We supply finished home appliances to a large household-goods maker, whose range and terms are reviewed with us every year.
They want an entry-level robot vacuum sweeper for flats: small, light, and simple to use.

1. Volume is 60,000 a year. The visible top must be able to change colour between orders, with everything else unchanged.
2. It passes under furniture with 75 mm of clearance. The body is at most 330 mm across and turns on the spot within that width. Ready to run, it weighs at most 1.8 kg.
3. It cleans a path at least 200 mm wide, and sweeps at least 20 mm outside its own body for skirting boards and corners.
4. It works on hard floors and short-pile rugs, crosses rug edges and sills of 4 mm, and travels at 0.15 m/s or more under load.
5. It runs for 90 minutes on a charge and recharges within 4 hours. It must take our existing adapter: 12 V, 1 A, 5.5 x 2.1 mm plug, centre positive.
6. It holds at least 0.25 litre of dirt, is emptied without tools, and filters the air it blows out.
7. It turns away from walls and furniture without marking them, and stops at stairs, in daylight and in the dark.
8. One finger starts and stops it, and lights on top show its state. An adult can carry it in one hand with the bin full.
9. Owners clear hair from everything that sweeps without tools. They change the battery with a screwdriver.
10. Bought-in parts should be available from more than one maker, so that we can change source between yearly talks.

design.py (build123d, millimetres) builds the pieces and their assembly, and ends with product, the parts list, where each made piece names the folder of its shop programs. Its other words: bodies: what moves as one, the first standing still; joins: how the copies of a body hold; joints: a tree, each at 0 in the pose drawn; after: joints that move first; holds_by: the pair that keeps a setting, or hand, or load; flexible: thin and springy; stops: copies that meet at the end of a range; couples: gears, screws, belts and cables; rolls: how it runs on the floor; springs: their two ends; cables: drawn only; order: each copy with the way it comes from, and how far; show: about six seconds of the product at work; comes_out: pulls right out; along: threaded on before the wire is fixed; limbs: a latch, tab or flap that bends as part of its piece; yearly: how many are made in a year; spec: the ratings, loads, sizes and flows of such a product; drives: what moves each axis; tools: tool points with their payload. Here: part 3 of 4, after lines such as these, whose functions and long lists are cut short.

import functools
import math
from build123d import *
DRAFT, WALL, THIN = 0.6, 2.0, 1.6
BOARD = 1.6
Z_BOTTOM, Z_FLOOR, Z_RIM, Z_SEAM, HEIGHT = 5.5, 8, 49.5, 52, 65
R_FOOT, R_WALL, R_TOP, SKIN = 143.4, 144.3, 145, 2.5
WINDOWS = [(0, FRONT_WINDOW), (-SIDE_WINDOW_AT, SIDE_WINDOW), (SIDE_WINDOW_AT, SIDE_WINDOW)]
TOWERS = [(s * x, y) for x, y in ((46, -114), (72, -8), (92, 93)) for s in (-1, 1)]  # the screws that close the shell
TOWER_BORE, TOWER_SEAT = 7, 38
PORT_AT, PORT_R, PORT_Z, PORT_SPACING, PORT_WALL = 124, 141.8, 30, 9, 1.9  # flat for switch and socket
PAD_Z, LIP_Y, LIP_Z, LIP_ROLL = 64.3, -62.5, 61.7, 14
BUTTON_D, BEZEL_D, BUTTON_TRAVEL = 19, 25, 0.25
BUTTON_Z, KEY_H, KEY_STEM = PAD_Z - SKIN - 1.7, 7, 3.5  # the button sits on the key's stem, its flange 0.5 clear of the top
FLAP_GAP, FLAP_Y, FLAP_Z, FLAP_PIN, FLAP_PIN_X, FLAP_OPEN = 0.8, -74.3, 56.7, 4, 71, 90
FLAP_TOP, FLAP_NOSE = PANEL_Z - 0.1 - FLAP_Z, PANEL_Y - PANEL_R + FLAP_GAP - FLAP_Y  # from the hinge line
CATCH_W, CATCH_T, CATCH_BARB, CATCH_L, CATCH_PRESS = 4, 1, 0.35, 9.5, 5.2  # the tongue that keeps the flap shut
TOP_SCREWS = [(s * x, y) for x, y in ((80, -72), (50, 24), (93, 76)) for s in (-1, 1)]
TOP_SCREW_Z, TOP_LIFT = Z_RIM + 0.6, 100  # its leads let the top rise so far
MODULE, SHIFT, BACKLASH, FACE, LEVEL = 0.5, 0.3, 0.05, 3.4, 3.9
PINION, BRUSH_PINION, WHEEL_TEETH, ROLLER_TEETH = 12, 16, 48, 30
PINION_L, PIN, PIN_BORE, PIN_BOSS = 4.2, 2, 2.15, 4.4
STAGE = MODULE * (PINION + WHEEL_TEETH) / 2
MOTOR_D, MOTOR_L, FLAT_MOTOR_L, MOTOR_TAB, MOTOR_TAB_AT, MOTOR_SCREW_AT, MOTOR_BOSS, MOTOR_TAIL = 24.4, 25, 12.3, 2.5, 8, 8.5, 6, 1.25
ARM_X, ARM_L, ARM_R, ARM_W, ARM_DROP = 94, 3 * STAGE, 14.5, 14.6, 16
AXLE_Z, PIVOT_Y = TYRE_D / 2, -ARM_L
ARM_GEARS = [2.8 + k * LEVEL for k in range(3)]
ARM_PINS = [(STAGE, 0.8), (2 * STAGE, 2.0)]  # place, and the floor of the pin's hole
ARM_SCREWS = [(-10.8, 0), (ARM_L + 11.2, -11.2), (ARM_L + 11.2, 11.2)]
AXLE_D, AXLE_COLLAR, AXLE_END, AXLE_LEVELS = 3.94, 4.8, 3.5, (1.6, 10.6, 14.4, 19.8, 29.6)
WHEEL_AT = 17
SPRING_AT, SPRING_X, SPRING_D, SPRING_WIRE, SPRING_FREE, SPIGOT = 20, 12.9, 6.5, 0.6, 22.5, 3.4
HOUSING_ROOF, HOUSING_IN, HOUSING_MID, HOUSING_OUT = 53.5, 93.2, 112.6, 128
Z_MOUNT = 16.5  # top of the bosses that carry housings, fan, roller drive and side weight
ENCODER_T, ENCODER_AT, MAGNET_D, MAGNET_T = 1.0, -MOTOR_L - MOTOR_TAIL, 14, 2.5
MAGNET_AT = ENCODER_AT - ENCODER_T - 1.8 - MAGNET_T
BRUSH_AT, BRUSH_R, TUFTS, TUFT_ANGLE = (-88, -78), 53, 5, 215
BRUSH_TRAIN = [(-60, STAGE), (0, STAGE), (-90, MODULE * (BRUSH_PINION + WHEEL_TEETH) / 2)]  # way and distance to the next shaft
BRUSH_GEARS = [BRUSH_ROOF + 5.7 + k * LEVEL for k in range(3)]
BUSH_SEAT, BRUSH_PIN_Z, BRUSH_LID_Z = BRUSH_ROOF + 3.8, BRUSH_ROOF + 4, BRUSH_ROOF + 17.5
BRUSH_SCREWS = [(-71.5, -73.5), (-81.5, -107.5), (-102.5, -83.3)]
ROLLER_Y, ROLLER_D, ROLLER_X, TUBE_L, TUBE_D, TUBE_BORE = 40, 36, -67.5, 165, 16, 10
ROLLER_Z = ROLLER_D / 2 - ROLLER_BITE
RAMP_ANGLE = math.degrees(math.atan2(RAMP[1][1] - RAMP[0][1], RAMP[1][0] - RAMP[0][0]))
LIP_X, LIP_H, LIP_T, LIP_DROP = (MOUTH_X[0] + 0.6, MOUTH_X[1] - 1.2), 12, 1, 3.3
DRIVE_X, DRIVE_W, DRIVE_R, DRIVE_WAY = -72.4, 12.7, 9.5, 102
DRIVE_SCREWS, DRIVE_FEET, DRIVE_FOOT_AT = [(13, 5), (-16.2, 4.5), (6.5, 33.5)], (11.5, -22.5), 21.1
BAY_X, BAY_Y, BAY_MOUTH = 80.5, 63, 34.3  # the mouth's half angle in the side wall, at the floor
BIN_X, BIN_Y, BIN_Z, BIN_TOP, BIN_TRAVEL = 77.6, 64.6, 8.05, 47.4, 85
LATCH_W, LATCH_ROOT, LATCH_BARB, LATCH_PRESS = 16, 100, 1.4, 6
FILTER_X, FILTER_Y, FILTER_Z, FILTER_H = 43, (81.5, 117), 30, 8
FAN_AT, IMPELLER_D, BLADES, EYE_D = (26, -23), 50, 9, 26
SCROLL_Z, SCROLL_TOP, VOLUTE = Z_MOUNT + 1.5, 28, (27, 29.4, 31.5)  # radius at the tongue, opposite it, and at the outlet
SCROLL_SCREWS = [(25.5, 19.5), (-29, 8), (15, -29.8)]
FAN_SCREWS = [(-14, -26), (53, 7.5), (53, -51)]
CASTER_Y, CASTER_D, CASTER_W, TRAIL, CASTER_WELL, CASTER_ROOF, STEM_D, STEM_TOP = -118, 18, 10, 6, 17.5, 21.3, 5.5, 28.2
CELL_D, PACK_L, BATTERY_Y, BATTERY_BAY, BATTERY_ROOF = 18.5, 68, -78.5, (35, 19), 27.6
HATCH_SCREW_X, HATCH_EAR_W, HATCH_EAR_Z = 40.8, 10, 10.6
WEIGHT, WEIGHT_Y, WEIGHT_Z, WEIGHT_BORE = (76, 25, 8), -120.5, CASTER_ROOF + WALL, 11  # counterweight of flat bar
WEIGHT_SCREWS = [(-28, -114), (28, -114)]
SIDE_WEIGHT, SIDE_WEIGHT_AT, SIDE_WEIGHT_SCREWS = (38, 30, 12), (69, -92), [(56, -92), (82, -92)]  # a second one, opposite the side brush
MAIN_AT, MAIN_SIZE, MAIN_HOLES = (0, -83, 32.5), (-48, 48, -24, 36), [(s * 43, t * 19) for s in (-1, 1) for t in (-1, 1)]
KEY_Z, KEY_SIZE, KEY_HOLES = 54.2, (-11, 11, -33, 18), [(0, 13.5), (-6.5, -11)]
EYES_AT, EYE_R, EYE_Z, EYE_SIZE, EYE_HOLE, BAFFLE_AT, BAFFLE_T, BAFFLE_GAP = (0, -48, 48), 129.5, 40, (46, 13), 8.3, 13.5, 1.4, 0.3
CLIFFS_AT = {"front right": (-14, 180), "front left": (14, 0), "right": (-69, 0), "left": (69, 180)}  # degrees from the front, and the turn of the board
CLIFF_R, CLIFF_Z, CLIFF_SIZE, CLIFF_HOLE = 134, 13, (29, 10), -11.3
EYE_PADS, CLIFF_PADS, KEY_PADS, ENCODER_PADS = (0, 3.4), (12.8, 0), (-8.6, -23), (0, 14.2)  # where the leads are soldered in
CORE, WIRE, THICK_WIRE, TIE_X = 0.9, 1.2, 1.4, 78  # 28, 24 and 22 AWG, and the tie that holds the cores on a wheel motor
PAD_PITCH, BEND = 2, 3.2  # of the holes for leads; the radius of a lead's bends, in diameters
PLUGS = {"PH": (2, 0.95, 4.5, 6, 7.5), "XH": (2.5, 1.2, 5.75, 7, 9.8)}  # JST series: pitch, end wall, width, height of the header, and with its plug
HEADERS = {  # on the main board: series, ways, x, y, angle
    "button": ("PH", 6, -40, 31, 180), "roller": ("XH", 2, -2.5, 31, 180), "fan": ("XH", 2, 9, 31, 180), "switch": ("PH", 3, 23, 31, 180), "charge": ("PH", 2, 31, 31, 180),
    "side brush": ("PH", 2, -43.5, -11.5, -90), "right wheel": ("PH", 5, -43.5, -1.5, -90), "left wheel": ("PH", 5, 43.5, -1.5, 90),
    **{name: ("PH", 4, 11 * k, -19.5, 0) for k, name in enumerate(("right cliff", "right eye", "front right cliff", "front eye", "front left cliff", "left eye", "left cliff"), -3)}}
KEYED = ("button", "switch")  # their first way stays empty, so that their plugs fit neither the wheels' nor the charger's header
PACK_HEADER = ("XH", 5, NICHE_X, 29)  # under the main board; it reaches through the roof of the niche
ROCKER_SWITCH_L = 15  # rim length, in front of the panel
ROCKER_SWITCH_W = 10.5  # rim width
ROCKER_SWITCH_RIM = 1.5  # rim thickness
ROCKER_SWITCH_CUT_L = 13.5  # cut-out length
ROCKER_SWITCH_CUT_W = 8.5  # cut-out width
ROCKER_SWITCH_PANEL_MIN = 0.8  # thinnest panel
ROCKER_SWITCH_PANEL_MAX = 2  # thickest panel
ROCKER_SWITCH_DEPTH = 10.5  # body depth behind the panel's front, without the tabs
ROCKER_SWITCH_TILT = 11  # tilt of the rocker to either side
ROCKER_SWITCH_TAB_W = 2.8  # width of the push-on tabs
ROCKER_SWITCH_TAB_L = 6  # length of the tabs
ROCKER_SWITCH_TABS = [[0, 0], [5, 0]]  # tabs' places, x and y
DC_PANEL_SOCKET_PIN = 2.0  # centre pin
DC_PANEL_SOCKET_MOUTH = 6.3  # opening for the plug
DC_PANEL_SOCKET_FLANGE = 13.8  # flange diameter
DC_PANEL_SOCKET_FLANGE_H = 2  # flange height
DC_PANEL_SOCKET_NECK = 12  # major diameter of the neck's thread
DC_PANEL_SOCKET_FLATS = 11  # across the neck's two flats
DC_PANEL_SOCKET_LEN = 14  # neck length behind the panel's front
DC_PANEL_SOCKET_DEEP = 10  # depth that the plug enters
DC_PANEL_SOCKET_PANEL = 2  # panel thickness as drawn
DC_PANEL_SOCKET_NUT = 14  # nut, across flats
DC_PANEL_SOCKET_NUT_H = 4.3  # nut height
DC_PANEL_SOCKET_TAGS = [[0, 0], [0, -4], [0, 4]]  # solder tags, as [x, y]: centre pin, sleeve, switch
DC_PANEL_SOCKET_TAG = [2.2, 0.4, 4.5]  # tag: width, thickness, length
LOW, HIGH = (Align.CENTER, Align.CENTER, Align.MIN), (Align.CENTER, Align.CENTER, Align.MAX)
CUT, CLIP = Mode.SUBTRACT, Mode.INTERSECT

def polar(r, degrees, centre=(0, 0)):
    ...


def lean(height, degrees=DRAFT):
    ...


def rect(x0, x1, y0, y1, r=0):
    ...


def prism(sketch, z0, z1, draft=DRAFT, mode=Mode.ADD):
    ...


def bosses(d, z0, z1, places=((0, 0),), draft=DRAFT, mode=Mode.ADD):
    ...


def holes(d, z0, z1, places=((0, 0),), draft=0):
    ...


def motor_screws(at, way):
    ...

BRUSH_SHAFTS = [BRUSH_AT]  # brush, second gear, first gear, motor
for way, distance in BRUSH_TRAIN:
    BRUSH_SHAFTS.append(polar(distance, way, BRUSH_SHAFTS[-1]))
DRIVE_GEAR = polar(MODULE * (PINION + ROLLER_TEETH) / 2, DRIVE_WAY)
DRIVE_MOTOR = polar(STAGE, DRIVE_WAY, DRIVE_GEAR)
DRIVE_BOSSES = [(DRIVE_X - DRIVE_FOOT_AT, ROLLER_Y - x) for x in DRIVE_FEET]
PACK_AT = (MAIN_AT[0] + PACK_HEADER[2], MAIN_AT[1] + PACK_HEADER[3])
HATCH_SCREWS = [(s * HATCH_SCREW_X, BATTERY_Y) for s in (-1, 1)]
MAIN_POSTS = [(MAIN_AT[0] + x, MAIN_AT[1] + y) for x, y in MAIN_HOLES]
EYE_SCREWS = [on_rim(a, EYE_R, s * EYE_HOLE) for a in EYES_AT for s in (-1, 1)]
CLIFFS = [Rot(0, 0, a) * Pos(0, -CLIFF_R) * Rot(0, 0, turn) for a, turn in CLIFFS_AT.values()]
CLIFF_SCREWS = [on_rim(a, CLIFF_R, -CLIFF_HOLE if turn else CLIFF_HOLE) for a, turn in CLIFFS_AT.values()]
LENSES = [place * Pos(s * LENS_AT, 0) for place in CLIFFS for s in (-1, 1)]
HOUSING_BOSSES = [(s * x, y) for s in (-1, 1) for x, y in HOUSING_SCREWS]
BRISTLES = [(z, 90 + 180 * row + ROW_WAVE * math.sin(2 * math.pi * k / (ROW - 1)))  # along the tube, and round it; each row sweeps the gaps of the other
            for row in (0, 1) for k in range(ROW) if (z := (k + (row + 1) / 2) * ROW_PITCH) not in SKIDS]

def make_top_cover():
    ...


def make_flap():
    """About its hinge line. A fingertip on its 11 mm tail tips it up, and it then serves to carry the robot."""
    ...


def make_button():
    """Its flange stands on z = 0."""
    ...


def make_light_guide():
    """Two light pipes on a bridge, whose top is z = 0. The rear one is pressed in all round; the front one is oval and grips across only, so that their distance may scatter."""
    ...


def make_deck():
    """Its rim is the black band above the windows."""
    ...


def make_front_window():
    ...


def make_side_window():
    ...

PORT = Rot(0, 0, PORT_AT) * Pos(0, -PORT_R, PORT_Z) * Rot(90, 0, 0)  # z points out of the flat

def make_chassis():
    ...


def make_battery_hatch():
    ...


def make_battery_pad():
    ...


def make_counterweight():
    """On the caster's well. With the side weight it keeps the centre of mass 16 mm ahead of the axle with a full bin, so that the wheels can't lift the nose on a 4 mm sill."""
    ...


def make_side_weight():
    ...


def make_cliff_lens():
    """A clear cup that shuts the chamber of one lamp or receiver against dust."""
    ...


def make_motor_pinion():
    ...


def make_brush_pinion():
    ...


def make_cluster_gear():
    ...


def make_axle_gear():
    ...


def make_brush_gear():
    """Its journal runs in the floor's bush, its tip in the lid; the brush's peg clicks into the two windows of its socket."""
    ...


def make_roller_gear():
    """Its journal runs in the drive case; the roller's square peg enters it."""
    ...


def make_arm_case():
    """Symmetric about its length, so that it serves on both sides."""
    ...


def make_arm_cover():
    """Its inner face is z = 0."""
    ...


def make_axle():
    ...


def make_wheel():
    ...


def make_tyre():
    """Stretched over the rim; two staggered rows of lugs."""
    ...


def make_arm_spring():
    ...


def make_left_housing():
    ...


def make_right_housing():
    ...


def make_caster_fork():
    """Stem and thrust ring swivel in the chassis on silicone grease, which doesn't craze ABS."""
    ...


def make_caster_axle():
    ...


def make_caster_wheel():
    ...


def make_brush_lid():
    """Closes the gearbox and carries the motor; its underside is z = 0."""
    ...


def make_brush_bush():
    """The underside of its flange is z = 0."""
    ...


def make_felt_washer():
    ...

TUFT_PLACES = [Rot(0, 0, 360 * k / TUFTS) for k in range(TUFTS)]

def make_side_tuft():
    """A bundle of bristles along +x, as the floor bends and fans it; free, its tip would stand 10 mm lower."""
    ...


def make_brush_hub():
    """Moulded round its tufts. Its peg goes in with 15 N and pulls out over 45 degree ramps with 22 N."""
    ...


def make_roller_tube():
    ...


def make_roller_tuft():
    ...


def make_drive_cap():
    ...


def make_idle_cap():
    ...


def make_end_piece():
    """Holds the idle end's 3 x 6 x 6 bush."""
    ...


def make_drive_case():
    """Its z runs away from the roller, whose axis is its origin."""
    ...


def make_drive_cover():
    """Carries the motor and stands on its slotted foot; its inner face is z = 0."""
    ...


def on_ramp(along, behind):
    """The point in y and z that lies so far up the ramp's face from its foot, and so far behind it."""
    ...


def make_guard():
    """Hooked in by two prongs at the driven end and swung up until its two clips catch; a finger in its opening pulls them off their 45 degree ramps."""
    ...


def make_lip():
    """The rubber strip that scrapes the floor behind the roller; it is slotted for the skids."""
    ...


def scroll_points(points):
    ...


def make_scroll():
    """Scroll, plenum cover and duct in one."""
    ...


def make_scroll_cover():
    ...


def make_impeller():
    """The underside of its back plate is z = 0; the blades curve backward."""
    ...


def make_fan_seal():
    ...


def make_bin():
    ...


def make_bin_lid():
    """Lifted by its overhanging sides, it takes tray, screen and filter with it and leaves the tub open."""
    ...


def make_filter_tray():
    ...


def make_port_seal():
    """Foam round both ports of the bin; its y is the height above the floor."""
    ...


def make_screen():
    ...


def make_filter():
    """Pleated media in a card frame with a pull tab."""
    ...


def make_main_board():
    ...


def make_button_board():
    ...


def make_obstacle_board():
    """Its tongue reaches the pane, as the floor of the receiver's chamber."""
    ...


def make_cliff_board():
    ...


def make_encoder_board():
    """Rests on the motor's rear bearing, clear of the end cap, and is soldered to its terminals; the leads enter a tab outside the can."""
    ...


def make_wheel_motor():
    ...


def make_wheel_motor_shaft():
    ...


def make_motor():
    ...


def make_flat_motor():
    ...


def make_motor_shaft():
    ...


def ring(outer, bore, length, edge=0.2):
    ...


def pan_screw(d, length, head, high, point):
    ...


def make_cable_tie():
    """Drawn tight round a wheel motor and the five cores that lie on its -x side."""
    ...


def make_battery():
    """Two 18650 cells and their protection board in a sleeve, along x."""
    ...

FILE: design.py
def make_rocker_switch_housing():
    with BuildPart() as housing:
        with Locations((0, 0, ROCKER_SWITCH_RIM / 2)):
            Box(ROCKER_SWITCH_L, ROCKER_SWITCH_W, ROCKER_SWITCH_RIM)
        fillet(housing.edges().filter_by(Axis.Z), 1)
        chamfer(housing.faces().sort_by(Axis.Z)[-1].edges(), 0.5)
        with Locations((0, 0, -ROCKER_SWITCH_DEPTH / 2)):
            Box(ROCKER_SWITCH_CUT_L - 0.3, ROCKER_SWITCH_CUT_W - 0.3, ROCKER_SWITCH_DEPTH)
        with BuildSketch(Plane.XZ):  # snap wedges at both ends; their slopes take every panel thickness
            end = ROCKER_SWITCH_CUT_L / 2 - 0.2
            Polygon((end, -ROCKER_SWITCH_PANEL_MIN), (end + 0.75, -ROCKER_SWITCH_PANEL_MAX - 0.4), (end, -ROCKER_SWITCH_DEPTH * 0.65), align=None)
            mirror(about=Plane.YZ)
        extrude(amount=ROCKER_SWITCH_CUT_W * 0.22, both=True)
        with Locations((0, 0, -2.5 - ROCKER_SWITCH_L / 10)):  # well for the rocker
            Box(ROCKER_SWITCH_CUT_L - 2.3, ROCKER_SWITCH_CUT_W - 1.7, ROCKER_SWITCH_L, align=(Align.CENTER, Align.CENTER, Align.MIN), mode=Mode.SUBTRACT)
        with Locations(Location((0, 0, ROCKER_SWITCH_RIM / 2), (90, 0, 0))):
            Cylinder(0.65, ROCKER_SWITCH_CUT_W - 0.8, mode=Mode.SUBTRACT)  # the rocker's pivots snap in here
        with Locations(*[(x, y, -ROCKER_SWITCH_DEPTH - ROCKER_SWITCH_TAB_L / 2) for x, y in ROCKER_SWITCH_TABS]):
            Box(0.8, ROCKER_SWITCH_TAB_W, ROCKER_SWITCH_TAB_L)
        with Locations(*[Location((x, y, -ROCKER_SWITCH_DEPTH - ROCKER_SWITCH_TAB_L * 0.6), (0, 90, 0)) for x, y in ROCKER_SWITCH_TABS]):
            Cylinder(ROCKER_SWITCH_TAB_W / 7, 2, mode=Mode.SUBTRACT)
    return housing.part

def make_rocker_switch_rocker():
    r, slope = ROCKER_SWITCH_CUT_L / 2 - 1.3, math.tan(math.radians(ROCKER_SWITCH_TILT))
    top = ROCKER_SWITCH_RIM / 2 + 0.3  # height of the V's bottom above the pivot
    with BuildPart() as level:
        with BuildSketch(Plane.XZ):
            Circle(r)
            Polygon((0, top), (r, top + r * slope), (r, -2), (-r, -2), (-r, top + r * slope), align=None, mode=Mode.INTERSECT)
        extrude(amount=ROCKER_SWITCH_CUT_W / 2 - 1, both=True)
        with Locations(Location((0, 0, 0), (90, 0, 0))):
            Cylinder(0.6, ROCKER_SWITCH_CUT_W - 0.9)
        with BuildSketch(Plane(Location((0.55 * r, 0, top + 0.55 * r * slope), (0, -ROCKER_SWITCH_TILT, 0)))):
            Rectangle(r * 0.4, 0.6)  # I: on
        extrude(amount=-0.2, mode=Mode.SUBTRACT)
        with BuildSketch(Plane(Location((-0.55 * r, 0, top + 0.55 * r * slope), (0, ROCKER_SWITCH_TILT, 0)))):
            Circle(r * 0.2)  # O: off
            Circle(r * 0.2 - 0.5, mode=Mode.SUBTRACT)
        extrude(amount=-0.2, mode=Mode.SUBTRACT)
    with BuildPart() as rocker:
        with Locations(Location((0, 0, ROCKER_SWITCH_RIM / 2), (0, -ROCKER_SWITCH_TILT, 0))):
            add(level.part)
    return rocker.part


def make_dc_panel_socket_body():
    with BuildPart() as body:
        Cylinder(DC_PANEL_SOCKET_NECK / 2, DC_PANEL_SOCKET_LEN, align=(Align.CENTER, Align.CENTER, Align.MAX))
        Box(DC_PANEL_SOCKET_NECK, DC_PANEL_SOCKET_FLATS, 2 * DC_PANEL_SOCKET_LEN, mode=Mode.INTERSECT)  # two flats keep it from turning
        Cylinder(DC_PANEL_SOCKET_FLANGE / 2, DC_PANEL_SOCKET_FLANGE_H, align=(Align.CENTER, Align.CENTER, Align.MIN))
        chamfer(body.edges().group_by(Axis.Z)[-1], 0.5)
        with Locations((0, 0, DC_PANEL_SOCKET_FLANGE_H)):
            Cylinder(DC_PANEL_SOCKET_MOUTH / 2, DC_PANEL_SOCKET_DEEP, align=(Align.CENTER, Align.CENTER, Align.MAX), mode=Mode.SUBTRACT)
    return body.part


def make_dc_panel_socket_metal():
    wide, thick, long = DC_PANEL_SOCKET_TAG
    with BuildPart() as metal:
        with Locations((0, 0, DC_PANEL_SOCKET_FLANGE_H - DC_PANEL_SOCKET_DEEP)):
            Cylinder(DC_PANEL_SOCKET_PIN / 2, DC_PANEL_SOCKET_DEEP - 1, align=(Align.CENTER, Align.CENTER, Align.MIN))
        fillet(metal.edges().group_by(Axis.Z)[-1], 0.3 * DC_PANEL_SOCKET_PIN)
        for x, y in DC_PANEL_SOCKET_TAGS:
            with Locations((x, y, -DC_PANEL_SOCKET_LEN - long / 2)):
                Box(wide, thick, long)
            with Locations(Location((x, y, -DC_PANEL_SOCKET_LEN - 0.65 * long), (90, 0, 0))):
                Cylinder(0.28 * wide, 2, mode=Mode.SUBTRACT)  # wire eye
    return metal.part


def make_dc_panel_socket_nut():
    with BuildPart() as nut:
        with BuildSketch(Plane.XY.offset(-DC_PANEL_SOCKET_PANEL)):
            RegularPolygon(DC_PANEL_SOCKET_NUT / 2, 6, major_radius=False, rotation=30)
            Circle(DC_PANEL_SOCKET_NECK / 2 + 0.02, mode=Mode.SUBTRACT)
        extrude(amount=-DC_PANEL_SOCKET_NUT_H)
    return nut.part


def make_key_switch():
    with BuildPart() as body:
        Box(6, 6, 3.5, align=LOW)
        holes(3.7, 3.5, 2.2)
        with GridLocations(7.5, 4.5, 2, 2):
            Box(1.5, 0.7, 0.3, align=LOW)
    return body.part


def make_key_plunger():
    with BuildPart() as plunger:
        bosses(KEY_STEM, 2.7, KEY_H, draft=0)
        chamfer(plunger.faces().sort_by(Axis.Z)[-1].edges(), 0.15)
    return plunger.part


def header(series, ways):
    """JST header, with the slot that keys its plug."""
    pitch, end, width, high, _ = PLUGS[series]
    x, y = pitch * ways / 2 + end, width / 2
    with BuildPart() as shell:
        prism(rect(-x, x, -y, y), 0, high, 0)
        prism(rect(-x + 0.6, x - 0.6, -y + 0.6, y - 0.6), 1.5, high, 0, CUT)
        prism(rect(-x + 2.2, x - 2.2, -y, -1), 2.5, high, 0, CUT)
    return shell.part


def plug(series, ways):
    pitch, end, width, high, top = PLUGS[series]
    x, y = pitch * ways / 2 + end, width / 2
    with BuildPart() as shell:
        prism(rect(-x + 0.6, x - 0.6, -y + 0.58, y - 0.58), 1.5, high, 0)
        prism(rect(-x + 2.3, x - 2.3, -y + 0.05, -1), 2.7, high, 0)  # key
        prism(rect(-x, x, -y, y), high, top, 0)
    return shell.part


# ---- Places

def meshed(angle, count, way, other):
    """The angle of a gear of other teeth that meshes, in the direction way, with one of count teeth at that angle."""
    return way + 180 + (180 - (angle - way) * count) / other


def train(angle, count, stages):
    """The angles of a train's gears, from its output back to the motor; stages: the way to each pinion, and its teeth."""
    angles = [angle]
    for way, other in stages:
        angles.append(meshed(angles[-1], count, way, other))
        count = WHEEL_TEETH
    return angles


OVER = Rot(180, 0, 0)
SIDES = (("left", 1), ("right", -1))
ARMS = [Plane((s * ARM_X, PIVOT_Y, AXLE_Z), x_dir=(0, 1, 0), z_dir=(s, 0, 0)).location for _, s in SIDES]
DRIVE = Plane((DRIVE_X, ROLLER_Y, ROLLER_Z), x_dir=(0, -1, 0), z_dir=(-1, 0, 0)).location
ROLLER = Plane((ROLLER_X, ROLLER_Y, ROLLER_Z), x_dir=(0, 0, 1), z_dir=(1, 0, 0)).location
BRUSH = Pos(*BRUSH_AT) * Rot(0, 0, TUFT_ANGLE)
FLAP = Pos(0, FLAP_Y, FLAP_Z)
ROLLER_MOTOR = DRIVE * Pos(*DRIVE_MOTOR, DRIVE_W + THIN) * Rot(0, 0, DRIVE_WAY + 90) * OVER
BRUSH_MOTOR = Pos(*BRUSH_SHAFTS[3], BRUSH_LID_Z + THIN) * OVER
FAN_MOTOR = Pos(*FAN_AT, SCROLL_TOP + THIN) * OVER
ENCODERS = [arm * Pos(0, 0, ENCODER_AT) * Rot(0, 0, -90) * OVER for arm in ARMS]
EYES = [Rot(0, 0, a) * Pos(0, -EYE_R, EYE_Z) for a in EYES_AT]
PACK_PLUG = Pos(*PACK_AT, MAIN_AT[2]) * OVER
SWITCH, SOCKET = PORT * Pos(-PORT_SPACING, 0), PORT * Pos(PORT_SPACING, 0)
SPRINGS = [(s * (ARM_X + SPRING_X), PIVOT_Y + SPRING_AT) for _, s in SIDES]
HEADER_PLACES = {name: Pos(*MAIN_AT) * Pos(x, y, BOARD) * Rot(0, 0, angle) for name, (_, _, x, y, angle) in HEADERS.items()}
END_X = ROLLER_X + TUBE_L + THIN + 0.3
PINION_AT = ARM_GEARS[0] - 0.4  # from the motor's face


def headers_of(*kind):
    return [HEADER_PLACES[name] for name, header_row in HEADERS.items() if header_row[:2] == kind]


if __name__ == "__main__":
    screw, small_screw, motor_screw = pan_screw(2.9, 9.5, 5.5, 2.4, 2.3), pan_screw(2.2, 6.5, 4.2, 1.8, 1.75), pan_screw(2, 4, 4, 1.6, 0.25)
    cluster, motor_pinion, motor, shaft, pin = make_cluster_gear(), make_motor_pinion(), make_motor(), make_motor_shaft(), ring(PIN, 0, 14)
    arm_angles = train(0, WHEEL_TEETH, [(180, PINION)] * 3)
    brush_angles = train(TUFT_ANGLE, WHEEL_TEETH, [(way, count) for (way, _), count in zip(BRUSH_TRAIN, (PINION, PINION, BRUSH_PINION))])
    drive_angles = train(0, ROLLER_TEETH, [(DRIVE_WAY, PINION)] * 2)

    def each(places, piece):
        return [place * piece for place in places]

    def down(points, z, frame=Location()):
        return [frame * Pos(x, y, z) for x, y in points]

    def up(points, z, frame=Location()):
        return [frame * Pos(x, y, z) * OVER for x, y in points]

    def on_arms(*places):
        return [arm * place for arm in ARMS for place in places]

    assembly = Compound(children=[
        Location() * make_chassis(),  # Chassis-1
        Location() * make_deck(),  # Deck-1
        Location() * make_top_cover(),  # Top cover-1
        FLAP * make_flap(),  # Flap-1
        Pos(0, 0, BUTTON_Z) * make_button(),  # Button-1
        Pos(0, 0, PAD_Z - SKIN) * make_light_guide(),  # Light guide-1
        Location() * make_front_window(),  # Front window-1
        *each([Rot(0, 0, a) for a, _ in WINDOWS[1:]], make_side_window()),  # Side window
        *each(up(TOWERS, TOWER_SEAT), screw),  # Shell screw
        *each(up(TOP_SCREWS, TOP_SCREW_Z), small_screw),  # Top screw

        *each(ARMS, make_arm_case()),  # Arm case
        *each(on_arms(Pos(0, 0, ARM_W)), make_arm_cover()),  # Arm cover
        *each(on_arms(*down(ARM_SCREWS, ARM_W + THIN)), small_screw),  # Arm screw
        *each(on_arms(Rot(0, 0, 90)), make_wheel_motor()),  # Wheel motor
        *each(ARMS, make_wheel_motor_shaft()),  # Wheel motor shaft
        *each(on_arms(*down(motor_screws((0, 0), 90), THIN)), motor_screw),  # Motor screw
        *each(on_arms(Pos(0, 0, PINION_AT) * Rot(0, 0, arm_angles[3])), motor_pinion),  # Motor pinion
        *each(on_arms(*[Pos(x, 0, z) for x, z in ARM_PINS]), pin),  # Gear pin
        *each(on_arms(*[Pos((k + 1) * STAGE, 0, ARM_GEARS[k]) * Rot(0, 0, arm_angles[2 - k]) for k in (0, 1)]), cluster),  # Cluster gear
        *each(on_arms(Pos(ARM_L, 0, ARM_GEARS[2])), make_axle_gear()),  # Axle gear
        *each(on_arms(Pos(ARM_L, 0)), make_axle()),  # Axle
        *each(on_arms(Pos(ARM_L, 0, AXLE_LEVELS[0] - 0.2), Pos(ARM_L, 0, ARM_W)), ring(8, 4, 4)),  # Axle bush
        *each(on_arms(Pos(ARM_L, 0, WHEEL_AT)), make_wheel()),  # Wheel
        *each(on_arms(Pos(ARM_L, 0, WHEEL_AT)), make_tyre()),  # Tyre
        *each(ENCODERS, make_encoder_board()),  # Encoder board
        *each(on_arms(Pos(0, 0, MAGNET_AT)), ring(MAGNET_D, PIN - 0.02, MAGNET_T, 0)),  # Encoder magnet
        *each([Plane((s * TIE_X, PIVOT_Y, AXLE_Z), x_dir=(0, 1, 0), z_dir=(1, 0, 0)).location for _, s in SIDES], make_cable_tie()),  # Cable tie
        *each(down(SPRINGS, AXLE_Z + ARM_R), make_arm_spring()),  # Arm spring
        Location() * make_left_housing(),  # Left housing-1
        Location() * make_right_housing(),  # Right housing-1
        *each(down(HOUSING_BOSSES, Z_MOUNT + WALL), screw),  # Housing screw

        Pos(0, CASTER_Y) * make_caster_fork(),  # Caster fork-1
        Pos(0, CASTER_Y + TRAIL, CASTER_D / 2) * Rot(0, 90, 0) * make_caster_wheel(),  # Caster wheel-1
        Pos(CASTER_W / 2 + 2.42, CASTER_Y + TRAIL, CASTER_D / 2) * Rot(0, 90, 0) * make_caster_axle(),  # Caster axle-1
        Pos(0, CASTER_Y, STEM_TOP) * ring(7, 3.2, 0.5, 0),  # Caster washer-1
        Pos(0, CASTER_Y, STEM_TOP + 0.5) * screw,  # Caster screw-1
        Pos(0, WEIGHT_Y, WEIGHT_Z) * make_counterweight(),  # Counterweight-1
        *each(down(WEIGHT_SCREWS, WEIGHT_Z + WEIGHT[2]), pan_screw(2.9, 16, 5.5, 2.4, 2.3)),  # Counterweight screw
        Pos(*SIDE_WEIGHT_AT, Z_MOUNT) * make_side_weight(),  # Side weight-1
        *each(down(SIDE_WEIGHT_SCREWS, Z_MOUNT + SIDE_WEIGHT[2]), pan_screw(2.9, 19, 5.5, 2.4, 2.3)),  # Side weight screw

        BRUSH * make_brush_hub(),  # Brush hub-1
        *each([BRUSH * place for place in TUFT_PLACES], make_side_tuft()),  # Side tuft
        Pos(*BRUSH_AT, BUSH_SEAT) * make_brush_bush(),  # Brush bush-1
        Pos(*BRUSH_AT, BUSH_SEAT + 1) * make_felt_washer(),  # Felt washer-1
        BRUSH * Pos(0, 0, BRUSH_GEARS[0]) * make_brush_gear(),  # Brush gear-1
        *each(down(BRUSH_SHAFTS[1:3], BRUSH_PIN_Z), pin),  # Gear pin
        *each([Pos(*BRUSH_SHAFTS[k], BRUSH_GEARS[k] + FACE) * Rot(0, 0, brush_angles[k]) * OVER for k in (1, 2)], cluster),  # Cluster gear
        Pos(*BRUSH_SHAFTS[3], BRUSH_GEARS[2] + FACE + 0.4) * Rot(0, 0, brush_angles[3]) * OVER * make_brush_pinion(),  # Brush pinion-1
        Pos(0, 0, BRUSH_LID_Z) * make_brush_lid(),  # Brush lid-1
        BRUSH_MOTOR * make_flat_motor(),  # Brush motor-1
        BRUSH_MOTOR * shaft,  # Brush motor shaft-1
        *each(down(motor_screws((0, 0), 0), THIN, BRUSH_MOTOR), motor_screw),  # Motor screw
        *each(down(BRUSH_SCREWS, BRUSH_LID_Z + THIN), small_screw),  # Brush lid screw

        ROLLER * make_roller_tube(),  # Roller tube-1
        *each([ROLLER * Pos(0, 0, z) * Rot(0, 0, angle) * Rot(0, 90, 0) for z, angle in BRISTLES], make_roller_tuft()),  # Roller tuft
        ROLLER * make_drive_cap(),  # Drive cap-1
        ROLLER * Pos(0, 0, TUBE_L) * OVER * make_idle_cap(),  # Idle cap-1
        ROLLER * Pos(0, 0, TUBE_L - 6.4) * ring(3, 0, 14, 0.3),  # Roller pin-1
        ROLLER * Pos(0, 0, END_X - ROLLER_X) * ring(6, 3.04, 6),  # Roller bush-1
        ROLLER * Pos(0, 0, END_X - ROLLER_X) * make_end_piece(),  # End piece-1
        Location() * make_guard(),  # Guard-1
        Pos(0, *on_ramp(-LIP_DROP, LIP_T)) * Rot(RAMP_ANGLE, 0, 0) * make_lip(),  # Lip-1
        DRIVE * make_drive_case(),  # Drive case-1
        DRIVE * Pos(0, 0, DRIVE_W) * make_drive_cover(),  # Drive cover-1
        DRIVE * make_roller_gear(),  # Roller gear-1
        DRIVE * Pos(*DRIVE_GEAR, 1) * ring(PIN, 0, 12),  # Drive pin-1
        DRIVE * Pos(*DRIVE_GEAR, DRIVE_W - 1.2) * Rot(0, 0, drive_angles[1]) * OVER * cluster,  # Cluster gear-7
        DRIVE * Pos(*DRIVE_MOTOR, DRIVE_W + THIN - PINION_AT) * Rot(0, 0, drive_angles[2]) * OVER * motor_pinion,  # Motor pinion-3
        ROLLER_MOTOR * motor,  # Roller motor-1
        ROLLER_MOTOR * shaft,  # Roller motor shaft-1
        *each(down(motor_screws((0, 0), 0), THIN, ROLLER_MOTOR), motor_screw),  # Motor screw
        *each(down(DRIVE_SCREWS, DRIVE_W + THIN, DRIVE), small_screw),  # Drive screw
        *each(down(DRIVE_BOSSES, Z_MOUNT + WALL), screw),  # Foot screw

        Pos(0, 0, Z_MOUNT - 1.5) * make_fan_seal(),  # Fan seal-1
        Location() * make_scroll(),  # Scroll-1
        Pos(*FAN_AT, SCROLL_TOP) * make_scroll_cover(),  # Scroll cover-1
        Pos(*FAN_AT, SCROLL_Z + 6.7) * make_impeller(),  # Impeller-1
        FAN_MOTOR * motor,  # Fan motor-1
        FAN_MOTOR * shaft,  # Fan motor shaft-1
        *each(down(motor_screws((0, 0), 0), THIN, FAN_MOTOR), motor_screw),  # Motor screw
        *each(down(scroll_points(SCROLL_SCREWS), SCROLL_TOP + THIN), small_screw),  # Scroll screw
        *each(down(FAN_SCREWS, SCROLL_Z), screw),  # Fan screw

        Location() * make_bin(),  # Bin-1
        Location() * make_bin_lid(),  # Bin lid-1
        Location() * make_filter_tray(),  # Filter tray-1
        Pos(0, 0, FILTER_Z) * make_screen(),  # Screen-1
        Pos(0, 0, FILTER_Z + 0.3) * make_filter(),  # Filter-1
        Pos(0, BIN_Y + lean(BIN_TOP)) * Rot(90 + DRAFT, 0, 0) * make_port_seal(),  # Port seal-1

        Pos(0, BATTERY_Y, Z_FLOOR) * make_battery(),  # Battery-1
        Pos(0, BATTERY_Y, BATTERY_ROOF - 1.5) * make_battery_pad(),  # Battery pad-1
        Pos(0, BATTERY_Y) * make_battery_hatch(),  # Battery hatch-1
        *each(up(HATCH_SCREWS, HATCH_EAR_Z - WALL), screw),  # Hatch screw
        PACK_PLUG * header(*PACK_HEADER[:2]),  # Battery socket-1
        PACK_PLUG * plug(*PACK_HEADER[:2]),  # Battery plug-1
        SWITCH * make_rocker_switch_housing(),  # Main switch-1
        SWITCH * make_rocker_switch_rocker(),  # Rocker-1
        SOCKET * make_dc_panel_socket_body(),  # Charge socket-1
        SOCKET * make_dc_panel_socket_metal(),  # Socket contacts-1
        SOCKET * make_dc_panel_socket_nut(),  # Socket nut-1
        Pos(*MAIN_AT) * make_main_board(),  # Main board-1
        *each(down(MAIN_POSTS, MAIN_AT[2] + BOARD), screw),  # Board screw
        *each(headers_of("PH", 2), header("PH", 2)),  # Header 2 way
        *each(headers_of("PH", 3), header("PH", 3)),  # Header 3 way
        *each(headers_of("PH", 4), header("PH", 4)),  # Header 4 way
        *each(headers_of("PH", 5), header("PH", 5)),  # Header 5 way
        *each(headers_of("PH", 6), header("PH", 6)),  # Header 6 way
        *each(headers_of("XH", 2), header("XH", 2)),  # Motor header
        *each(headers_of("PH", 2), plug("PH", 2)),  # Plug 2 way
        *each(headers_of("PH", 3), plug("PH", 3)),  # Plug 3 way
        *each(headers_of("PH", 4), plug("PH", 4)),  # Plug 4 way
        *each(headers_of("PH", 5), plug("PH", 5)),  # Plug 5 way
        *each(headers_of("PH", 6), plug("PH", 6)),  # Plug 6 way
        *each(headers_of("XH", 2), plug("XH", 2)),  # Motor plug
        Pos(0, 0, KEY_Z) * make_button_board(),  # Button board-1
        Pos(0, 0, KEY_Z + BOARD) * make_key_switch(),  # Key switch-1
        Pos(0, 0, KEY_Z + BOARD) * make_key_plunger(),  # Key plunger-1
        *each(down(KEY_HOLES, KEY_Z + BOARD), small_screw),  # Button board screw
        *each(EYES, make_obstacle_board()),  # Obstacle board
        *each(up(EYE_SCREWS, EYE_Z), small_screw),  # Obstacle screw
        *each(LENSES, make_cliff_lens()),  # Cliff lens
        *each([place * Pos(0, 0, CLIFF_Z + BOARD) * OVER for place in CLIFFS], make_cliff_board()),  # Cliff board
        *each(down(CLIFF_SCREWS, CLIFF_Z + BOARD), small_screw),  # Cliff screw
    ])


# ---- The product

X, Y, Z, MINUS_X, MINUS_Y, MINUS_Z = [1, 0, 0], [0, 1, 0], [0, 0, 1], [-1, 0, 0], [0, -1, 0], [0, 0, -1]
ROSE, BLACK, WHITE, SMOKED = "#eba7a0 paint", "black plastic", "white plastic", "translucent light grey plastic"


def made(name, material, finish, **more):
    return {name: {"folder": name.lower().replace(" ", "_"), "material": material, "finish": finish, **more}}


def bought_motor(name, rating, grams, shaft_grams=0.25):
    threads = [{"male": False, "d": 2, "pitch": 0.4, "from": [x, 0, 0], "to": [x, 0, -3]} for x in (-MOTOR_SCREW_AT, MOTOR_SCREW_AT)]
    return {name: {"bought": rating, "material": "steel", "finish": "zinc steel", "grams": grams, "threads": threads},
            f"{name} shaft": {"bought": rating, "material": "steel", "finish": "steel", "grams": shaft_grams}}


def connector(socket, mate, series, ways):
    keyed = (series, ways) in [HEADERS[name][:2] for name in KEYED]
    kinds = {socket: f"header B{ways}B-{series}", mate: f"plug of {ways} ways with {ways - 1} crimped contacts" if keyed else f"plug with {ways} crimped contacts"}
    return {name: {"bought": f"JST {series} {kind}, {2 if series == 'PH' else 3} A a contact", "material": "pa66", "finish": WHITE, "grams": 0.2 if series == "PH" else 0.4} for name, kind in kinds.items()}


def copies(name, first, last=None):
    """Name-1 to name-first, or name-first to name-last."""
    return [f"{name}-{k}" for k in (range(first, last + 1) if last else range(1, first + 1))]


def point(place, x=0, y=0, z=0):
    return [round(v, 2) for v in (place * Pos(x, y, z)).position]


def way_of(place, x=0, y=0, z=0):
    return [round(v, 4) for v in (place * Pos(x, y, z)).position - place.position]


def put(names, way=None, travel=30, **more):
    step = {"put": [names] if isinstance(names, str) else names, **more}
    return {**step, "from": way, "travel": travel} if way else step


def group(name, *steps):
    return {"group": name, "steps": list(steps)}


def hinge(name, on, at, axis, **more):
    return {"name": name, "type": "hinge", "on": on, "moves": name, "at": list(at), "axis": axis, **more}


def geared(joints, meshes):
    """Each joint follows the one before it; meshes: its pinion, the wheel that this drives, and their ratio."""
    return [{"follows": follower, "drive": driver, "ratio": -ratio, "between": [small, large]} for driver, follower, (small, large, ratio) in zip(joints, joints[1:], meshes)]


def arm_steps(side, s, n):
    out, back = [s, 0, 0], [-s, 0, 0]
    return [group(f"{side} cover", put(f"Arm cover-{n}"), put(f"Axle bush-{2 * n}", back, 10)),
            group(f"{side} axle", put(f"Axle-{n}"), put(f"Axle gear-{n}", out, 22)),
            group(f"{side} tyre", put(f"Wheel-{n}"), put(f"Tyre-{n}", out, 18)),
            group(f"{side} module", put(f"Arm case-{n}"), put(f"Axle bush-{2 * n - 1}", out, 18), put([f"Wheel motor-{n}", f"Wheel motor shaft-{n}"], back, 16),
                  put(copies("Motor screw", 2 * n - 1, 2 * n), out, 20), put(f"Motor pinion-{n}", out, 16), put(copies("Gear pin", 2 * n - 1, 2 * n), out, 18),
                  put(f"Cluster gear-{2 * n - 1}", out, 16), put(f"Cluster gear-{2 * n}", out, 14), put(f"@{side} axle", out, 18), put(f"@{side} cover", out, 22),
                  put(copies("Arm screw", 3 * n - 2, 3 * n), out, 12), put(f"@{side} tyre", out, 16), put(f"Encoder board-{n}", back, 10), put(f"Encoder magnet-{n}", back, 6), put(f"Cable tie-{n}", in_place="tied"))]


def lead(d, finish, corners, body="frame", carried=0):
    """A wire on the straights between the corners, bent round each; so many of its last points move with body."""
    corners = [Vector(c) for c in corners]
    ways = [(b - a).normalized() for a, b in zip(corners, corners[1:])]
    points = [(corners[0], ways[0])]
    for corner, before, after in zip(corners[1:], ways, ways[1:]):
        reach = BEND * d * math.tan(math.radians(before.get_angle(after)) / 2)
        points += [(corner - before * reach, before), (corner + after * reach, after)] if reach > 0.1 else [(corner, after)]
    points.append((corners[-1], ways[-1]))
    return {"d": d, "finish": finish, "through": [[body if len(points) - k <= carried else "frame", [round(v, 2) for v in at], [round(v, 3) for v in way]] for k, (at, way) in enumerate(points)]}


def harness(name, level, corners, ends, d=CORE, **moving):
    """The cores of a plug on the main board rise to level, and run side by side round the corners; ends: each core's own last corners, and its terminal."""
    (pitch, *_, top), count = PLUGS[HEADERS[name][0]], len(ends)
    place = HEADER_PLACES[name] * Pos(pitch / 2 * (name in KEYED), 0)
    path = [Vector(p) for p in (point(place), (*point(place)[:2], level), *corners, ends[count // 2][0])]
    side, mitres = Vector(way_of(place, x=d)), []
    for a, b, c in zip(path, path[1:], path[2:]):
        before, after = (b - a).normalized(), (c - b).normalized()
        mitres.append(side - before * (side.dot(after) / (1 + before.dot(after))))
        side = mitres[-1] - after * mitres[-1].dot(after)
    cores = []
    for k, end in enumerate(ends):
        out = k - (count - 1) / 2
        pin = point(place, pitch * out, 0, top)
        cores.append(lead(d, CORES[k - count if k else 0], [pin, (*pin[:2], level), *[p + m * out for p, m in zip(path[2:], mitres[1:])], *end], **moving))
    return cores


def pad_ends(place, at, count, z, stand_off, angle=180):
    """For each hole of a row in a board's face at z, the corner that stands off from it, and the hole."""
    return [[point(place, *polar(PAD_PITCH * (k - (count - 1) / 2), angle, at), level) for level in (z + stand_off, z)] for k in range(count)]


def side_leads(side, s, n):
    """Wheel: tied along the front of its motor. Eye: with a service loop over that motor. Stair sensors: under both eyes."""
    def mirrored(*corners):
        return [(s * x, y, z) for x, y, z in corners]

    y, cliffs = PIVOT_Y - MOTOR_D / 2 - CORE / 2 - 0.1, dict(zip(CLIFFS_AT, CLIFFS))
    tied = [mirrored((85 + out, y, 35), (85 + out, y, AXLE_Z - out), (TIE_X - 3, y, AXLE_Z - out)) + end
            for end in pad_ends(ENCODERS[n], ENCODER_PADS, 5, 0, -2.2) for out in [(AXLE_Z - end[0][2]) * CORE / PAD_PITCH]]
    return [*harness(f"{side} wheel", 45, mirrored((51, -84.5, 45), (64, -80, 35), (85, -69, 35)), tied, body=f"{side} arm", carried=7),
            *harness(f"{side} eye", 46.6, mirrored((22, -84.5, 46.6), (77, -84.5, 46.6), (77, -45, 46.6), (86.5, -45, 46.6), (86.5, -62, 46.6), (86.3, -77.7, 36.8)), pad_ends(EYES[2 - n], EYE_PADS, 4, 0, -3.2)),
            *harness(f"{side} cliff", 46.6, mirrored((33, -90.8, 46.6), (52, -90.8, 46.6), (70, -90.8, 33.5), (98, -90.8, 33.5), (114, -77, 33.5)), pad_ends(cliffs[side], CLIFF_PADS, 4, CLIFF_Z + BOARD, 18.9, 90)),
            *harness(f"front {side} cliff", 45, mirrored((11, -108.8, 45), (11, -108.8, 35), (11, -124, 35), (30, -130.6, 35)), pad_ends(cliffs[f"front {side}"], CLIFF_PADS, 4, CLIFF_Z + BOARD, 20.4, 90))]


def pack_wire(pin, finish):
    """Folded in the niche; its 75 mm let the pack lie outside while its plug is gripped."""
    x, y, z = point(PACK_PLUG, PLUGS["XH"][0] * pin, 0, PLUGS["XH"][-1])
    return lead(WIRE, finish, [(x, y, z), (x, y, 11.5), (x, y + 7.8, 11.5), (x, y + 7.8, 26), (x, y + 15.6, 26), (x, y + 15.6, 9.5), (x, BATTERY_Y + 14.3, 9.5)])


def terminal(place, length, s, y=0):
    return point(place, s * MOTOR_TAB_AT, y, -length - MOTOR_TAB + 1)


STAGE_RATIO = WHEEL_TEETH / PINION

CONNECTORS = {**{(f"Header {n} way", f"Plug {n} way"): ("PH", n) for n in range(2, 7)}, ("Motor header", "Motor plug"): ("XH", 2)}
HEADER_COPIES, PLUG_COPIES = ([c for names, kind in CONNECTORS.items() for c in copies(names[k], len(headers_of(*kind)))] for k in (0, 1))
CORES = ["red plastic", "blue plastic", "yellow plastic", WHITE, BLACK]
KEY_SWITCH, MAIN_SWITCH = "tactile switch 6 x 6 x 7, surface mount, 1.6 N", "rectangular rocker switch 15 x 10.5, cut-out 13.5 x 8.5, 1-pole, 3 A"
CHARGE_SOCKET = "DC barrel socket, panel 5.5 x 2.1, M12, 24 V 1 A"
CATCH_AT = [0, FLAP_NOSE + CATCH_T / 2, FLAP_TOP - WALL]

product = {
    "name": "FD-RSW (D) robot sweeper",
    "yearly": 60000,
    "pieces": {
        **made("Chassis", "ABS", BLACK), **made("Deck", "ABS", BLACK), **made("Top cover", "ABS", ROSE), **made("Flap", "ABS", ROSE),
        **made("Button", "ABS", "#c9ccc8 paint"), **made("Light guide", "PC", "clear"), **made("Front window", "PC", SMOKED), **made("Side window", "PC", SMOKED),
        **made("Arm case", "ABS", "dark grey plastic"), **made("Arm cover", "ABS", "dark grey plastic"), **made("Left housing", "ABS", BLACK), **made("Right housing", "ABS", BLACK),
        **made("Motor pinion", "PA6", WHITE), **made("Brush pinion", "PA6", WHITE), **made("Cluster gear", "acetal (POM)", WHITE),
        **made("Axle gear", "PA6", WHITE), **made("Brush gear", "PA6", WHITE), **made("Roller gear", "PA6", WHITE),
        **made("Axle", "cold-heading steel C10C", "nickel"), **made("Wheel", "ABS", "grey plastic"), **made("Tyre", "TPE", "black rubber"),
        **made("Arm spring", "stainless steel 304", "steel"), **made("Caster fork", "acetal (POM)", BLACK), **made("Caster wheel", "PA6", WHITE),
        **made("Caster axle", "cold-heading steel C10C", "nickel"), **made("Brush bush", "acetal (POM)", WHITE),
        **made("Brush lid", "acetal (POM)", BLACK), **made("Brush hub", "PP", BLACK), **made("Felt washer", "felt", "grey felt"),
        **made("Roller tube", "ABS", "dark grey plastic"), **made("Drive cap", "ABS", "dark grey plastic"), **made("Idle cap", "ABS", "dark grey plastic"), **made("End piece", "TPE", "black rubber"),
        **made("Guard", "ABS", "dark grey plastic"), **made("Lip", "rubber", "black rubber"), **made("Drive case", "acetal (POM)", BLACK), **made("Drive cover", "ABS", BLACK),
        **made("Scroll", "ABS", "dark grey plastic"), **made("Scroll cover", "ABS", "dark grey plastic"), **made("Impeller", "PA6", WHITE), **made("Fan seal", "foam", "black foam"),
        **made("Bin", "ABS", "clear"), **made("Bin lid", "ABS", "clear"), **made("Filter tray", "ABS", "grey plastic"), **made("Port seal", "foam", "black foam"),
        **made("Battery hatch", "ABS", BLACK), **made("Battery pad", "foam", "black foam"), **made("Cliff lens", "PC", "clear"), **made("Counterweight", "mild steel S235", "zinc"), **made("Side weight", "mild steel S235", "zinc"),
        **{k: v for name in ("Main", "Button", "Obstacle", "Cliff", "Encoder") for k, v in made(f"{name} board", "FR4", "green").items()},
        # Speeds are at no load, and watts are drawn at the running torque. The shafts are knurled to 2.1 and drawn smooth
        **bought_motor("Wheel motor", "small brushed DC motor 330 with knurled shaft and tail shaft, 7.4 V, 6000 rpm, 1.5 W", 40, 0.9),
        **bought_motor("Roller motor", "small brushed DC motor 330 with knurled shaft, 7.4 V, 10500 rpm, 3.5 W", 40),
        **bought_motor("Fan motor", "small brushed DC motor 330 with knurled shaft, 7.4 V, 13000 rpm, 5 W", 40),
        **bought_motor("Brush motor", "small brushed DC motor 300 with knurled shaft, 7.4 V, 7500 rpm, 0.6 W", 21.6),
        "Encoder magnet": {"bought": "bonded ferrite ring magnet 14 x 2 x 2.5, 6 poles on its face", "material": "ferrite", "finish": "dark grey", "grams": 1.4},
        "Battery": {"bought": "Li-ion battery pack 2 x 18650, 7.4 V 3000 mAh, with 8 A protection board and 10k B3435 thermistor", "material": "steel", "finish": "blue plastic", "grams": 102},
        "Main switch": {"bought": MAIN_SWITCH, "material": "pa66", "finish": BLACK, "grams": 1.4},
        "Rocker": {"bought": MAIN_SWITCH, "material": "pa66", "finish": BLACK, "grams": 0.5},
        "Key switch": {"bought": KEY_SWITCH, "material": "pa6", "finish": BLACK, "grams": 0.25},
        "Key plunger": {"bought": KEY_SWITCH, "material": "pom", "finish": "grey plastic", "grams": 0.03},
        "Charge socket": {"bought": CHARGE_SOCKET, "material": "pa6, glass-filled", "finish": BLACK, "grams": 2.01, "threads": [{"male": True, "d": 12, "pitch": 1, "from": [0, 0, -14], "to": [0, 0, 0]}]},
        "Socket contacts": {"bought": CHARGE_SOCKET, "material": "brass, nickel-plated", "finish": "nickel", "grams": 0.4},
        "Socket nut": {"bought": CHARGE_SOCKET, "material": "brass, nickel-plated", "finish": "nickel", "grams": 2.07, "threads": [{"male": False, "d": 12, "pitch": 1, "from": [0, 0, -6.3], "to": [0, 0, -2]}]},
        **{k: v for names, kind in CONNECTORS.items() for k, v in connector(*names, *kind).items()}, **connector("Battery socket", "Battery plug", *PACK_HEADER[:2]),
        "Cable tie": {"bought": "nylon cable tie 2.5 x 120", "material": "pa66", "finish": WHITE, "grams": 0.3, "flexible": True},
        "Side tuft": {"bought": "nylon bristle bundle 2.2 x 50, filament 0.2", "material": "nylon bristle", "finish": WHITE, "grams": 0.2},
        "Roller tuft": {"bought": "nylon bristle tuft 2.5 x 13, filament 0.15", "material": "nylon bristle", "finish": WHITE, "grams": 0.06},
        "Filter": {"bought": "pleated fine dust filter 86 x 35.5 x 8, with pull tab", "material": "filter paper", "finish": "white paper", "grams": 5},
        "Screen": {"bought": "nylon filter mesh 85 x 34.5, 0.3 mm", "material": "nylon mesh", "finish": "grey plastic", "grams": 0.4},
        "Axle bush": {"bought": "sintered bronze bush 4 x 8 x 4", "material": "sintered bronze SINT-A50, oil-soaked", "finish": "bronze", "grams": 1.0},
        "Roller bush": {"bought": "sintered bronze bush 3 x 6 x 6", "material": "sintered bronze SINT-A50, oil-soaked", "finish": "bronze", "grams": 0.9},
        "Gear pin": {"bought": "ISO2338 2x14"}, "Drive pin": {"bought": "ISO2338 2x12"}, "Roller pin": {"bought": "ISO2338 3x14"},
        "Caster washer": {"bought": "ISO7089 M3"}, "Motor screw": {"bought": "ISO7045 M2x4"},  # they come with a thread-locking patch
        **{f"{name} screw": {"bought": "TAPPING 2.9x9.5"} for name in ("Shell", "Housing", "Caster", "Foot", "Fan", "Hatch", "Board")}, "Counterweight screw": {"bought": "TAPPING 2.9x16"}, "Side weight screw": {"bought": "TAPPING 2.9x19"},
        **{f"{name} screw": {"bought": "TAPPING 2.2x6.5"} for name in ("Top", "Arm", "Brush lid", "Drive", "Scroll", "Button board", "Obstacle", "Cliff")},
    },
    "bodies": {
        "frame": ["Chassis-1"],
        **{name: members for n, (side, _) in enumerate(SIDES, 1) for name, members in {
            f"{side} arm": [f"Arm case-{n}", f"Arm cover-{n}", f"Wheel motor-{n}", f"Encoder board-{n}", f"Cable tie-{n}", *copies("Arm screw", 3 * n - 2, 3 * n),
                            *[c for piece in ("Motor screw", "Gear pin", "Axle bush") for c in copies(piece, 2 * n - 1, 2 * n)]],
            f"{side} rotor": [f"Wheel motor shaft-{n}", f"Motor pinion-{n}", f"Encoder magnet-{n}"],
            f"{side} first gear": [f"Cluster gear-{2 * n - 1}"], f"{side} second gear": [f"Cluster gear-{2 * n}"],
            f"{side} wheel": [f"Axle-{n}", f"Axle gear-{n}", f"Wheel-{n}", f"Tyre-{n}"]}.items()},
        "side brush": ["Brush gear-1", "Brush hub-1", *copies("Side tuft", TUFTS)], "brush second gear": ["Cluster gear-5"], "brush first gear": ["Cluster gear-6"],
        "brush rotor": ["Brush motor shaft-1", "Brush pinion-1"],
        "roller": ["Roller tube-1", "Drive cap-1", "Idle cap-1", "Roller pin-1", "Roller gear-1", *copies("Roller tuft", len(BRISTLES))],
        "roller first gear": ["Cluster gear-7"], "roller rotor": ["Roller motor shaft-1", "Motor pinion-3"],
        "fan": ["Fan motor shaft-1", "Impeller-1"],
        "caster": ["Caster fork-1", "Caster axle-1", "Caster washer-1", "Caster screw-1"], "caster wheel": ["Caster wheel-1"],
        "flap": ["Flap-1"], "button": ["Button-1", "Key plunger-1"], "main switch": ["Rocker-1"],
        "bin": ["Bin-1", "Bin lid-1", "Filter tray-1", "Screen-1", "Filter-1", "Port seal-1"],
    },
    "joins": [
        *[join for n in (1, 2) for join in (
            [f"Axle bush-{2 * n - 1}", f"Arm case-{n}", "press"], [f"Axle bush-{2 * n}", f"Arm cover-{n}", "press"],
            *[[gear_pin, f"Arm {half}-{n}", "press"] for gear_pin in copies("Gear pin", 2 * n - 1, 2 * n) for half in ("case", "cover")],
            [f"Motor pinion-{n}", f"Wheel motor shaft-{n}", "press"], [f"Encoder magnet-{n}", f"Wheel motor shaft-{n}", "press"], [f"Encoder board-{n}", f"Wheel motor-{n}", "solder"],
            [f"Axle gear-{n}", f"Axle-{n}", "press"], [f"Wheel-{n}", f"Axle-{n}", "press"], [f"Tyre-{n}", f"Wheel-{n}", "press"], [f"Cable tie-{n}", f"Wheel motor-{n}", "tie"])],
        *[[gear_pin, seat, "press"] for gear_pin in copies("Gear pin", 5, 6) for seat in ("Chassis-1", "Brush lid-1")], ["Brush bush-1", "Chassis-1", "press"],
        ["Brush pinion-1", "Brush motor shaft-1", "press"], ["Brush hub-1", "Brush gear-1", "snap"],
        *[["Brush hub-1", tuft, "overmould"] for tuft in copies("Side tuft", TUFTS)],
        *[[tuft, "Roller tube-1", "press"] for tuft in copies("Roller tuft", len(BRISTLES))],  # each tuft is driven in with a wire anchor
        ["Drive cap-1", "Roller tube-1", "glue"], ["Idle cap-1", "Roller tube-1", "glue"], ["Roller pin-1", "Idle cap-1", "glue"], ["Roller bush-1", "End piece-1", "press"],
        ["Drive pin-1", "Drive case-1", "press"], ["Motor pinion-3", "Roller motor shaft-1", "press"], ["Guard-1", "Chassis-1", "snap"], ["Lip-1", "Guard-1", "glue"],
        ["Impeller-1", "Fan motor shaft-1", "press"], ["Fan seal-1", "Scroll-1", "glue"], ["Bin lid-1", "Bin-1", "snap"], ["Filter tray-1", "Bin lid-1", "snap"], ["Port seal-1", "Bin-1", "glue"],  # the foam is self-adhesive
        ["Caster axle-1", "Caster fork-1", "press"], ["Light guide-1", "Top cover-1", "press"], ["Battery pad-1", "Chassis-1", "glue"],
        ["Main switch-1", "Chassis-1", "snap"], ["Key switch-1", "Button board-1", "solder"], ["Button-1", "Key plunger-1", "press"],
        *[[name, "Main board-1", "solder"] for name in (*HEADER_COPIES, "Battery socket-1")],
        *[[a, b, "press"] for a, b in zip(PLUG_COPIES, HEADER_COPIES)], ["Battery plug-1", "Battery socket-1", "press"],  # plugs hold by their contacts and a small catch
    ],
    "joints": [
        *[joint for side, s in SIDES for joint in (
            hinge(f"{side} arm", "frame", (s * (ARM_X + ARM_W / 2), PIVOT_Y, AXLE_Z), MINUS_X, range=[0, ARM_DROP], lifted=True),
            *[hinge(f"{side} {name}", f"{side} arm", (s * (ARM_X + ARM_W / 2), PIVOT_Y + k * STAGE, AXLE_Z), X) for k, name in enumerate(("rotor", "first gear", "second gear", "wheel"))])],
        *[hinge(name, "frame", (*at, BRUSH_GEARS[1]), Z) for name, at in zip(("side brush", "brush second gear", "brush first gear", "brush rotor"), BRUSH_SHAFTS)],
        *[hinge(name, "frame", point(DRIVE, *at, PINION_L), X) for name, at in (("roller", (0, 0)), ("roller first gear", DRIVE_GEAR), ("roller rotor", DRIVE_MOTOR))],
        hinge("fan", "frame", (*FAN_AT, SCROLL_TOP), MINUS_Z),
        hinge("caster", "frame", (0, CASTER_Y, CASTER_ROOF), Z), hinge("caster wheel", "caster", (0, CASTER_Y + TRAIL, CASTER_D / 2), X),
        hinge("flap", "frame", (0, FLAP_Y, FLAP_Z), MINUS_X, range=[0, FLAP_OPEN], holds_by="hand", after={"flap catch": CATCH_PRESS}),
        hinge("main switch", "frame", point(SWITCH, z=0.75), way_of(SWITCH, y=1), range=[0, 2 * ROCKER_SWITCH_TILT], holds_by=["Rocker-1", "Main switch-1"]),
        {"name": "button", "type": "slide", "on": "frame", "moves": "button", "at": [0, 0, HEIGHT], "axis": MINUS_Z, "range": [0, BUTTON_TRAVEL], "holds_by": ["Key plunger-1", "Key switch-1"]},
        {"name": "bin", "type": "slide", "on": "frame", "moves": "bin", "at": [0, BAY_Y, Z_FLOOR], "axis": Y, "range": [0, BIN_TRAVEL], "comes_out": True, "after": {"bin latch": LATCH_PRESS}},
    ],
    "limbs": [{"name": "bin latch", "of": "Chassis-1", "box": [[-LATCH_W / 2 - 0.5, LATCH_ROOT, Z_BOTTOM - 1], [LATCH_W / 2 + 0.5, R_TOP, Z_FLOOR + LATCH_BARB + 1]],
               "at": [0, LATCH_ROOT, Z_BOTTOM + 1], "axis": MINUS_X, "range": [0, LATCH_PRESS]},
              {"name": "flap catch", "of": "Flap-1", "box": [[-CATCH_W / 2 - 0.5, CATCH_AT[1] - 2.5, CATCH_AT[2] - CATCH_L - 0.5], [CATCH_W / 2 + 0.5, CATCH_AT[1] + 1.5, CATCH_AT[2]]],
               "at": point(FLAP, *CATCH_AT), "axis": X, "range": [0, CATCH_PRESS]}],
    "stops": [
        *[stop for n, (side, _) in enumerate(SIDES, 1) for stop in ({"joint": f"{side} arm", "at": 0, "between": [f"Arm case-{n}", f"{side.title()} housing-1"]},
                                                                    {"joint": f"{side} arm", "at": ARM_DROP, "between": [f"Arm case-{n}", "Chassis-1"]})],
        {"joint": "flap", "at": 0, "between": ["Flap-1", "Deck-1"]}, {"joint": "flap", "at": FLAP_OPEN, "between": ["Flap-1", "Deck-1"]},
        {"joint": "bin", "at": 0, "between": ["Port seal-1", "Chassis-1"]},
    ],
    "couples": [
        *[couple for n, (side, _) in enumerate(SIDES, 1) for couple in geared(
            [f"{side} {name}" for name in ("wheel", "second gear", "first gear", "rotor")],
            [(f"Cluster gear-{2 * n}", f"Axle gear-{n}", STAGE_RATIO), (f"Cluster gear-{2 * n - 1}", f"Cluster gear-{2 * n}", STAGE_RATIO), (f"Motor pinion-{n}", f"Cluster gear-{2 * n - 1}", STAGE_RATIO)])],
        *geared(["side brush", "brush second gear", "brush first gear", "brush rotor"],
                [("Cluster gear-5", "Brush gear-1", STAGE_RATIO), ("Cluster gear-6", "Cluster gear-5", STAGE_RATIO), ("Brush pinion-1", "Cluster gear-6", WHEEL_TEETH / BRUSH_PINION)]),
        *geared(["roller", "roller first gear", "roller rotor"], [("Cluster gear-7", "Roller gear-1", ROLLER_TEETH / PINION), ("Motor pinion-3", "Cluster gear-7", STAGE_RATIO)]),
    ],
    "springs": [{"copy": f"Arm spring-{n}", "from": ["frame", [*at, HOUSING_ROOF]], "to": [f"{side} arm", [*at, AXLE_Z + ARM_R]]} for n, ((side, _), at) in enumerate(zip(SIDES, SPRINGS), 1)],
    "rolls": {"along": MINUS_Y, "wheels": [["left wheel", "Tyre-1"], ["right wheel", "Tyre-2"], ["caster wheel", "Caster wheel-1"]]},
    # Motor torque, running and stalled, in mN m: wheels 1.5 and 7, roller 2.7 and 14, side brush 0.6 and 3.2, fan 3 and 16; each gear stage passes 90%.
    "drives": [
        *[{"joint": f"{side} wheel", "by": [f"Wheel motor-{n}", f"Wheel motor shaft-{n}"], "rated": 0.07, "peak": 0.3, "speed": 560} for n, (side, _) in enumerate(SIDES, 1)],
        {"joint": "side brush", "by": ["Brush motor-1", "Brush motor shaft-1"], "rated": 0.02, "peak": 0.11, "speed": 930},
        {"joint": "roller", "by": ["Roller motor-1", "Roller motor shaft-1"], "rated": 0.021, "peak": 0.11, "speed": 6300},
        {"joint": "fan", "by": ["Fan motor-1", "Fan motor shaft-1"], "rated": 0.003, "peak": 0.016, "speed": 78000},
    ],
    "tools": [{"on": "Bin-1", "at": [0, 100, 20], "payload_kg": 0.1}],
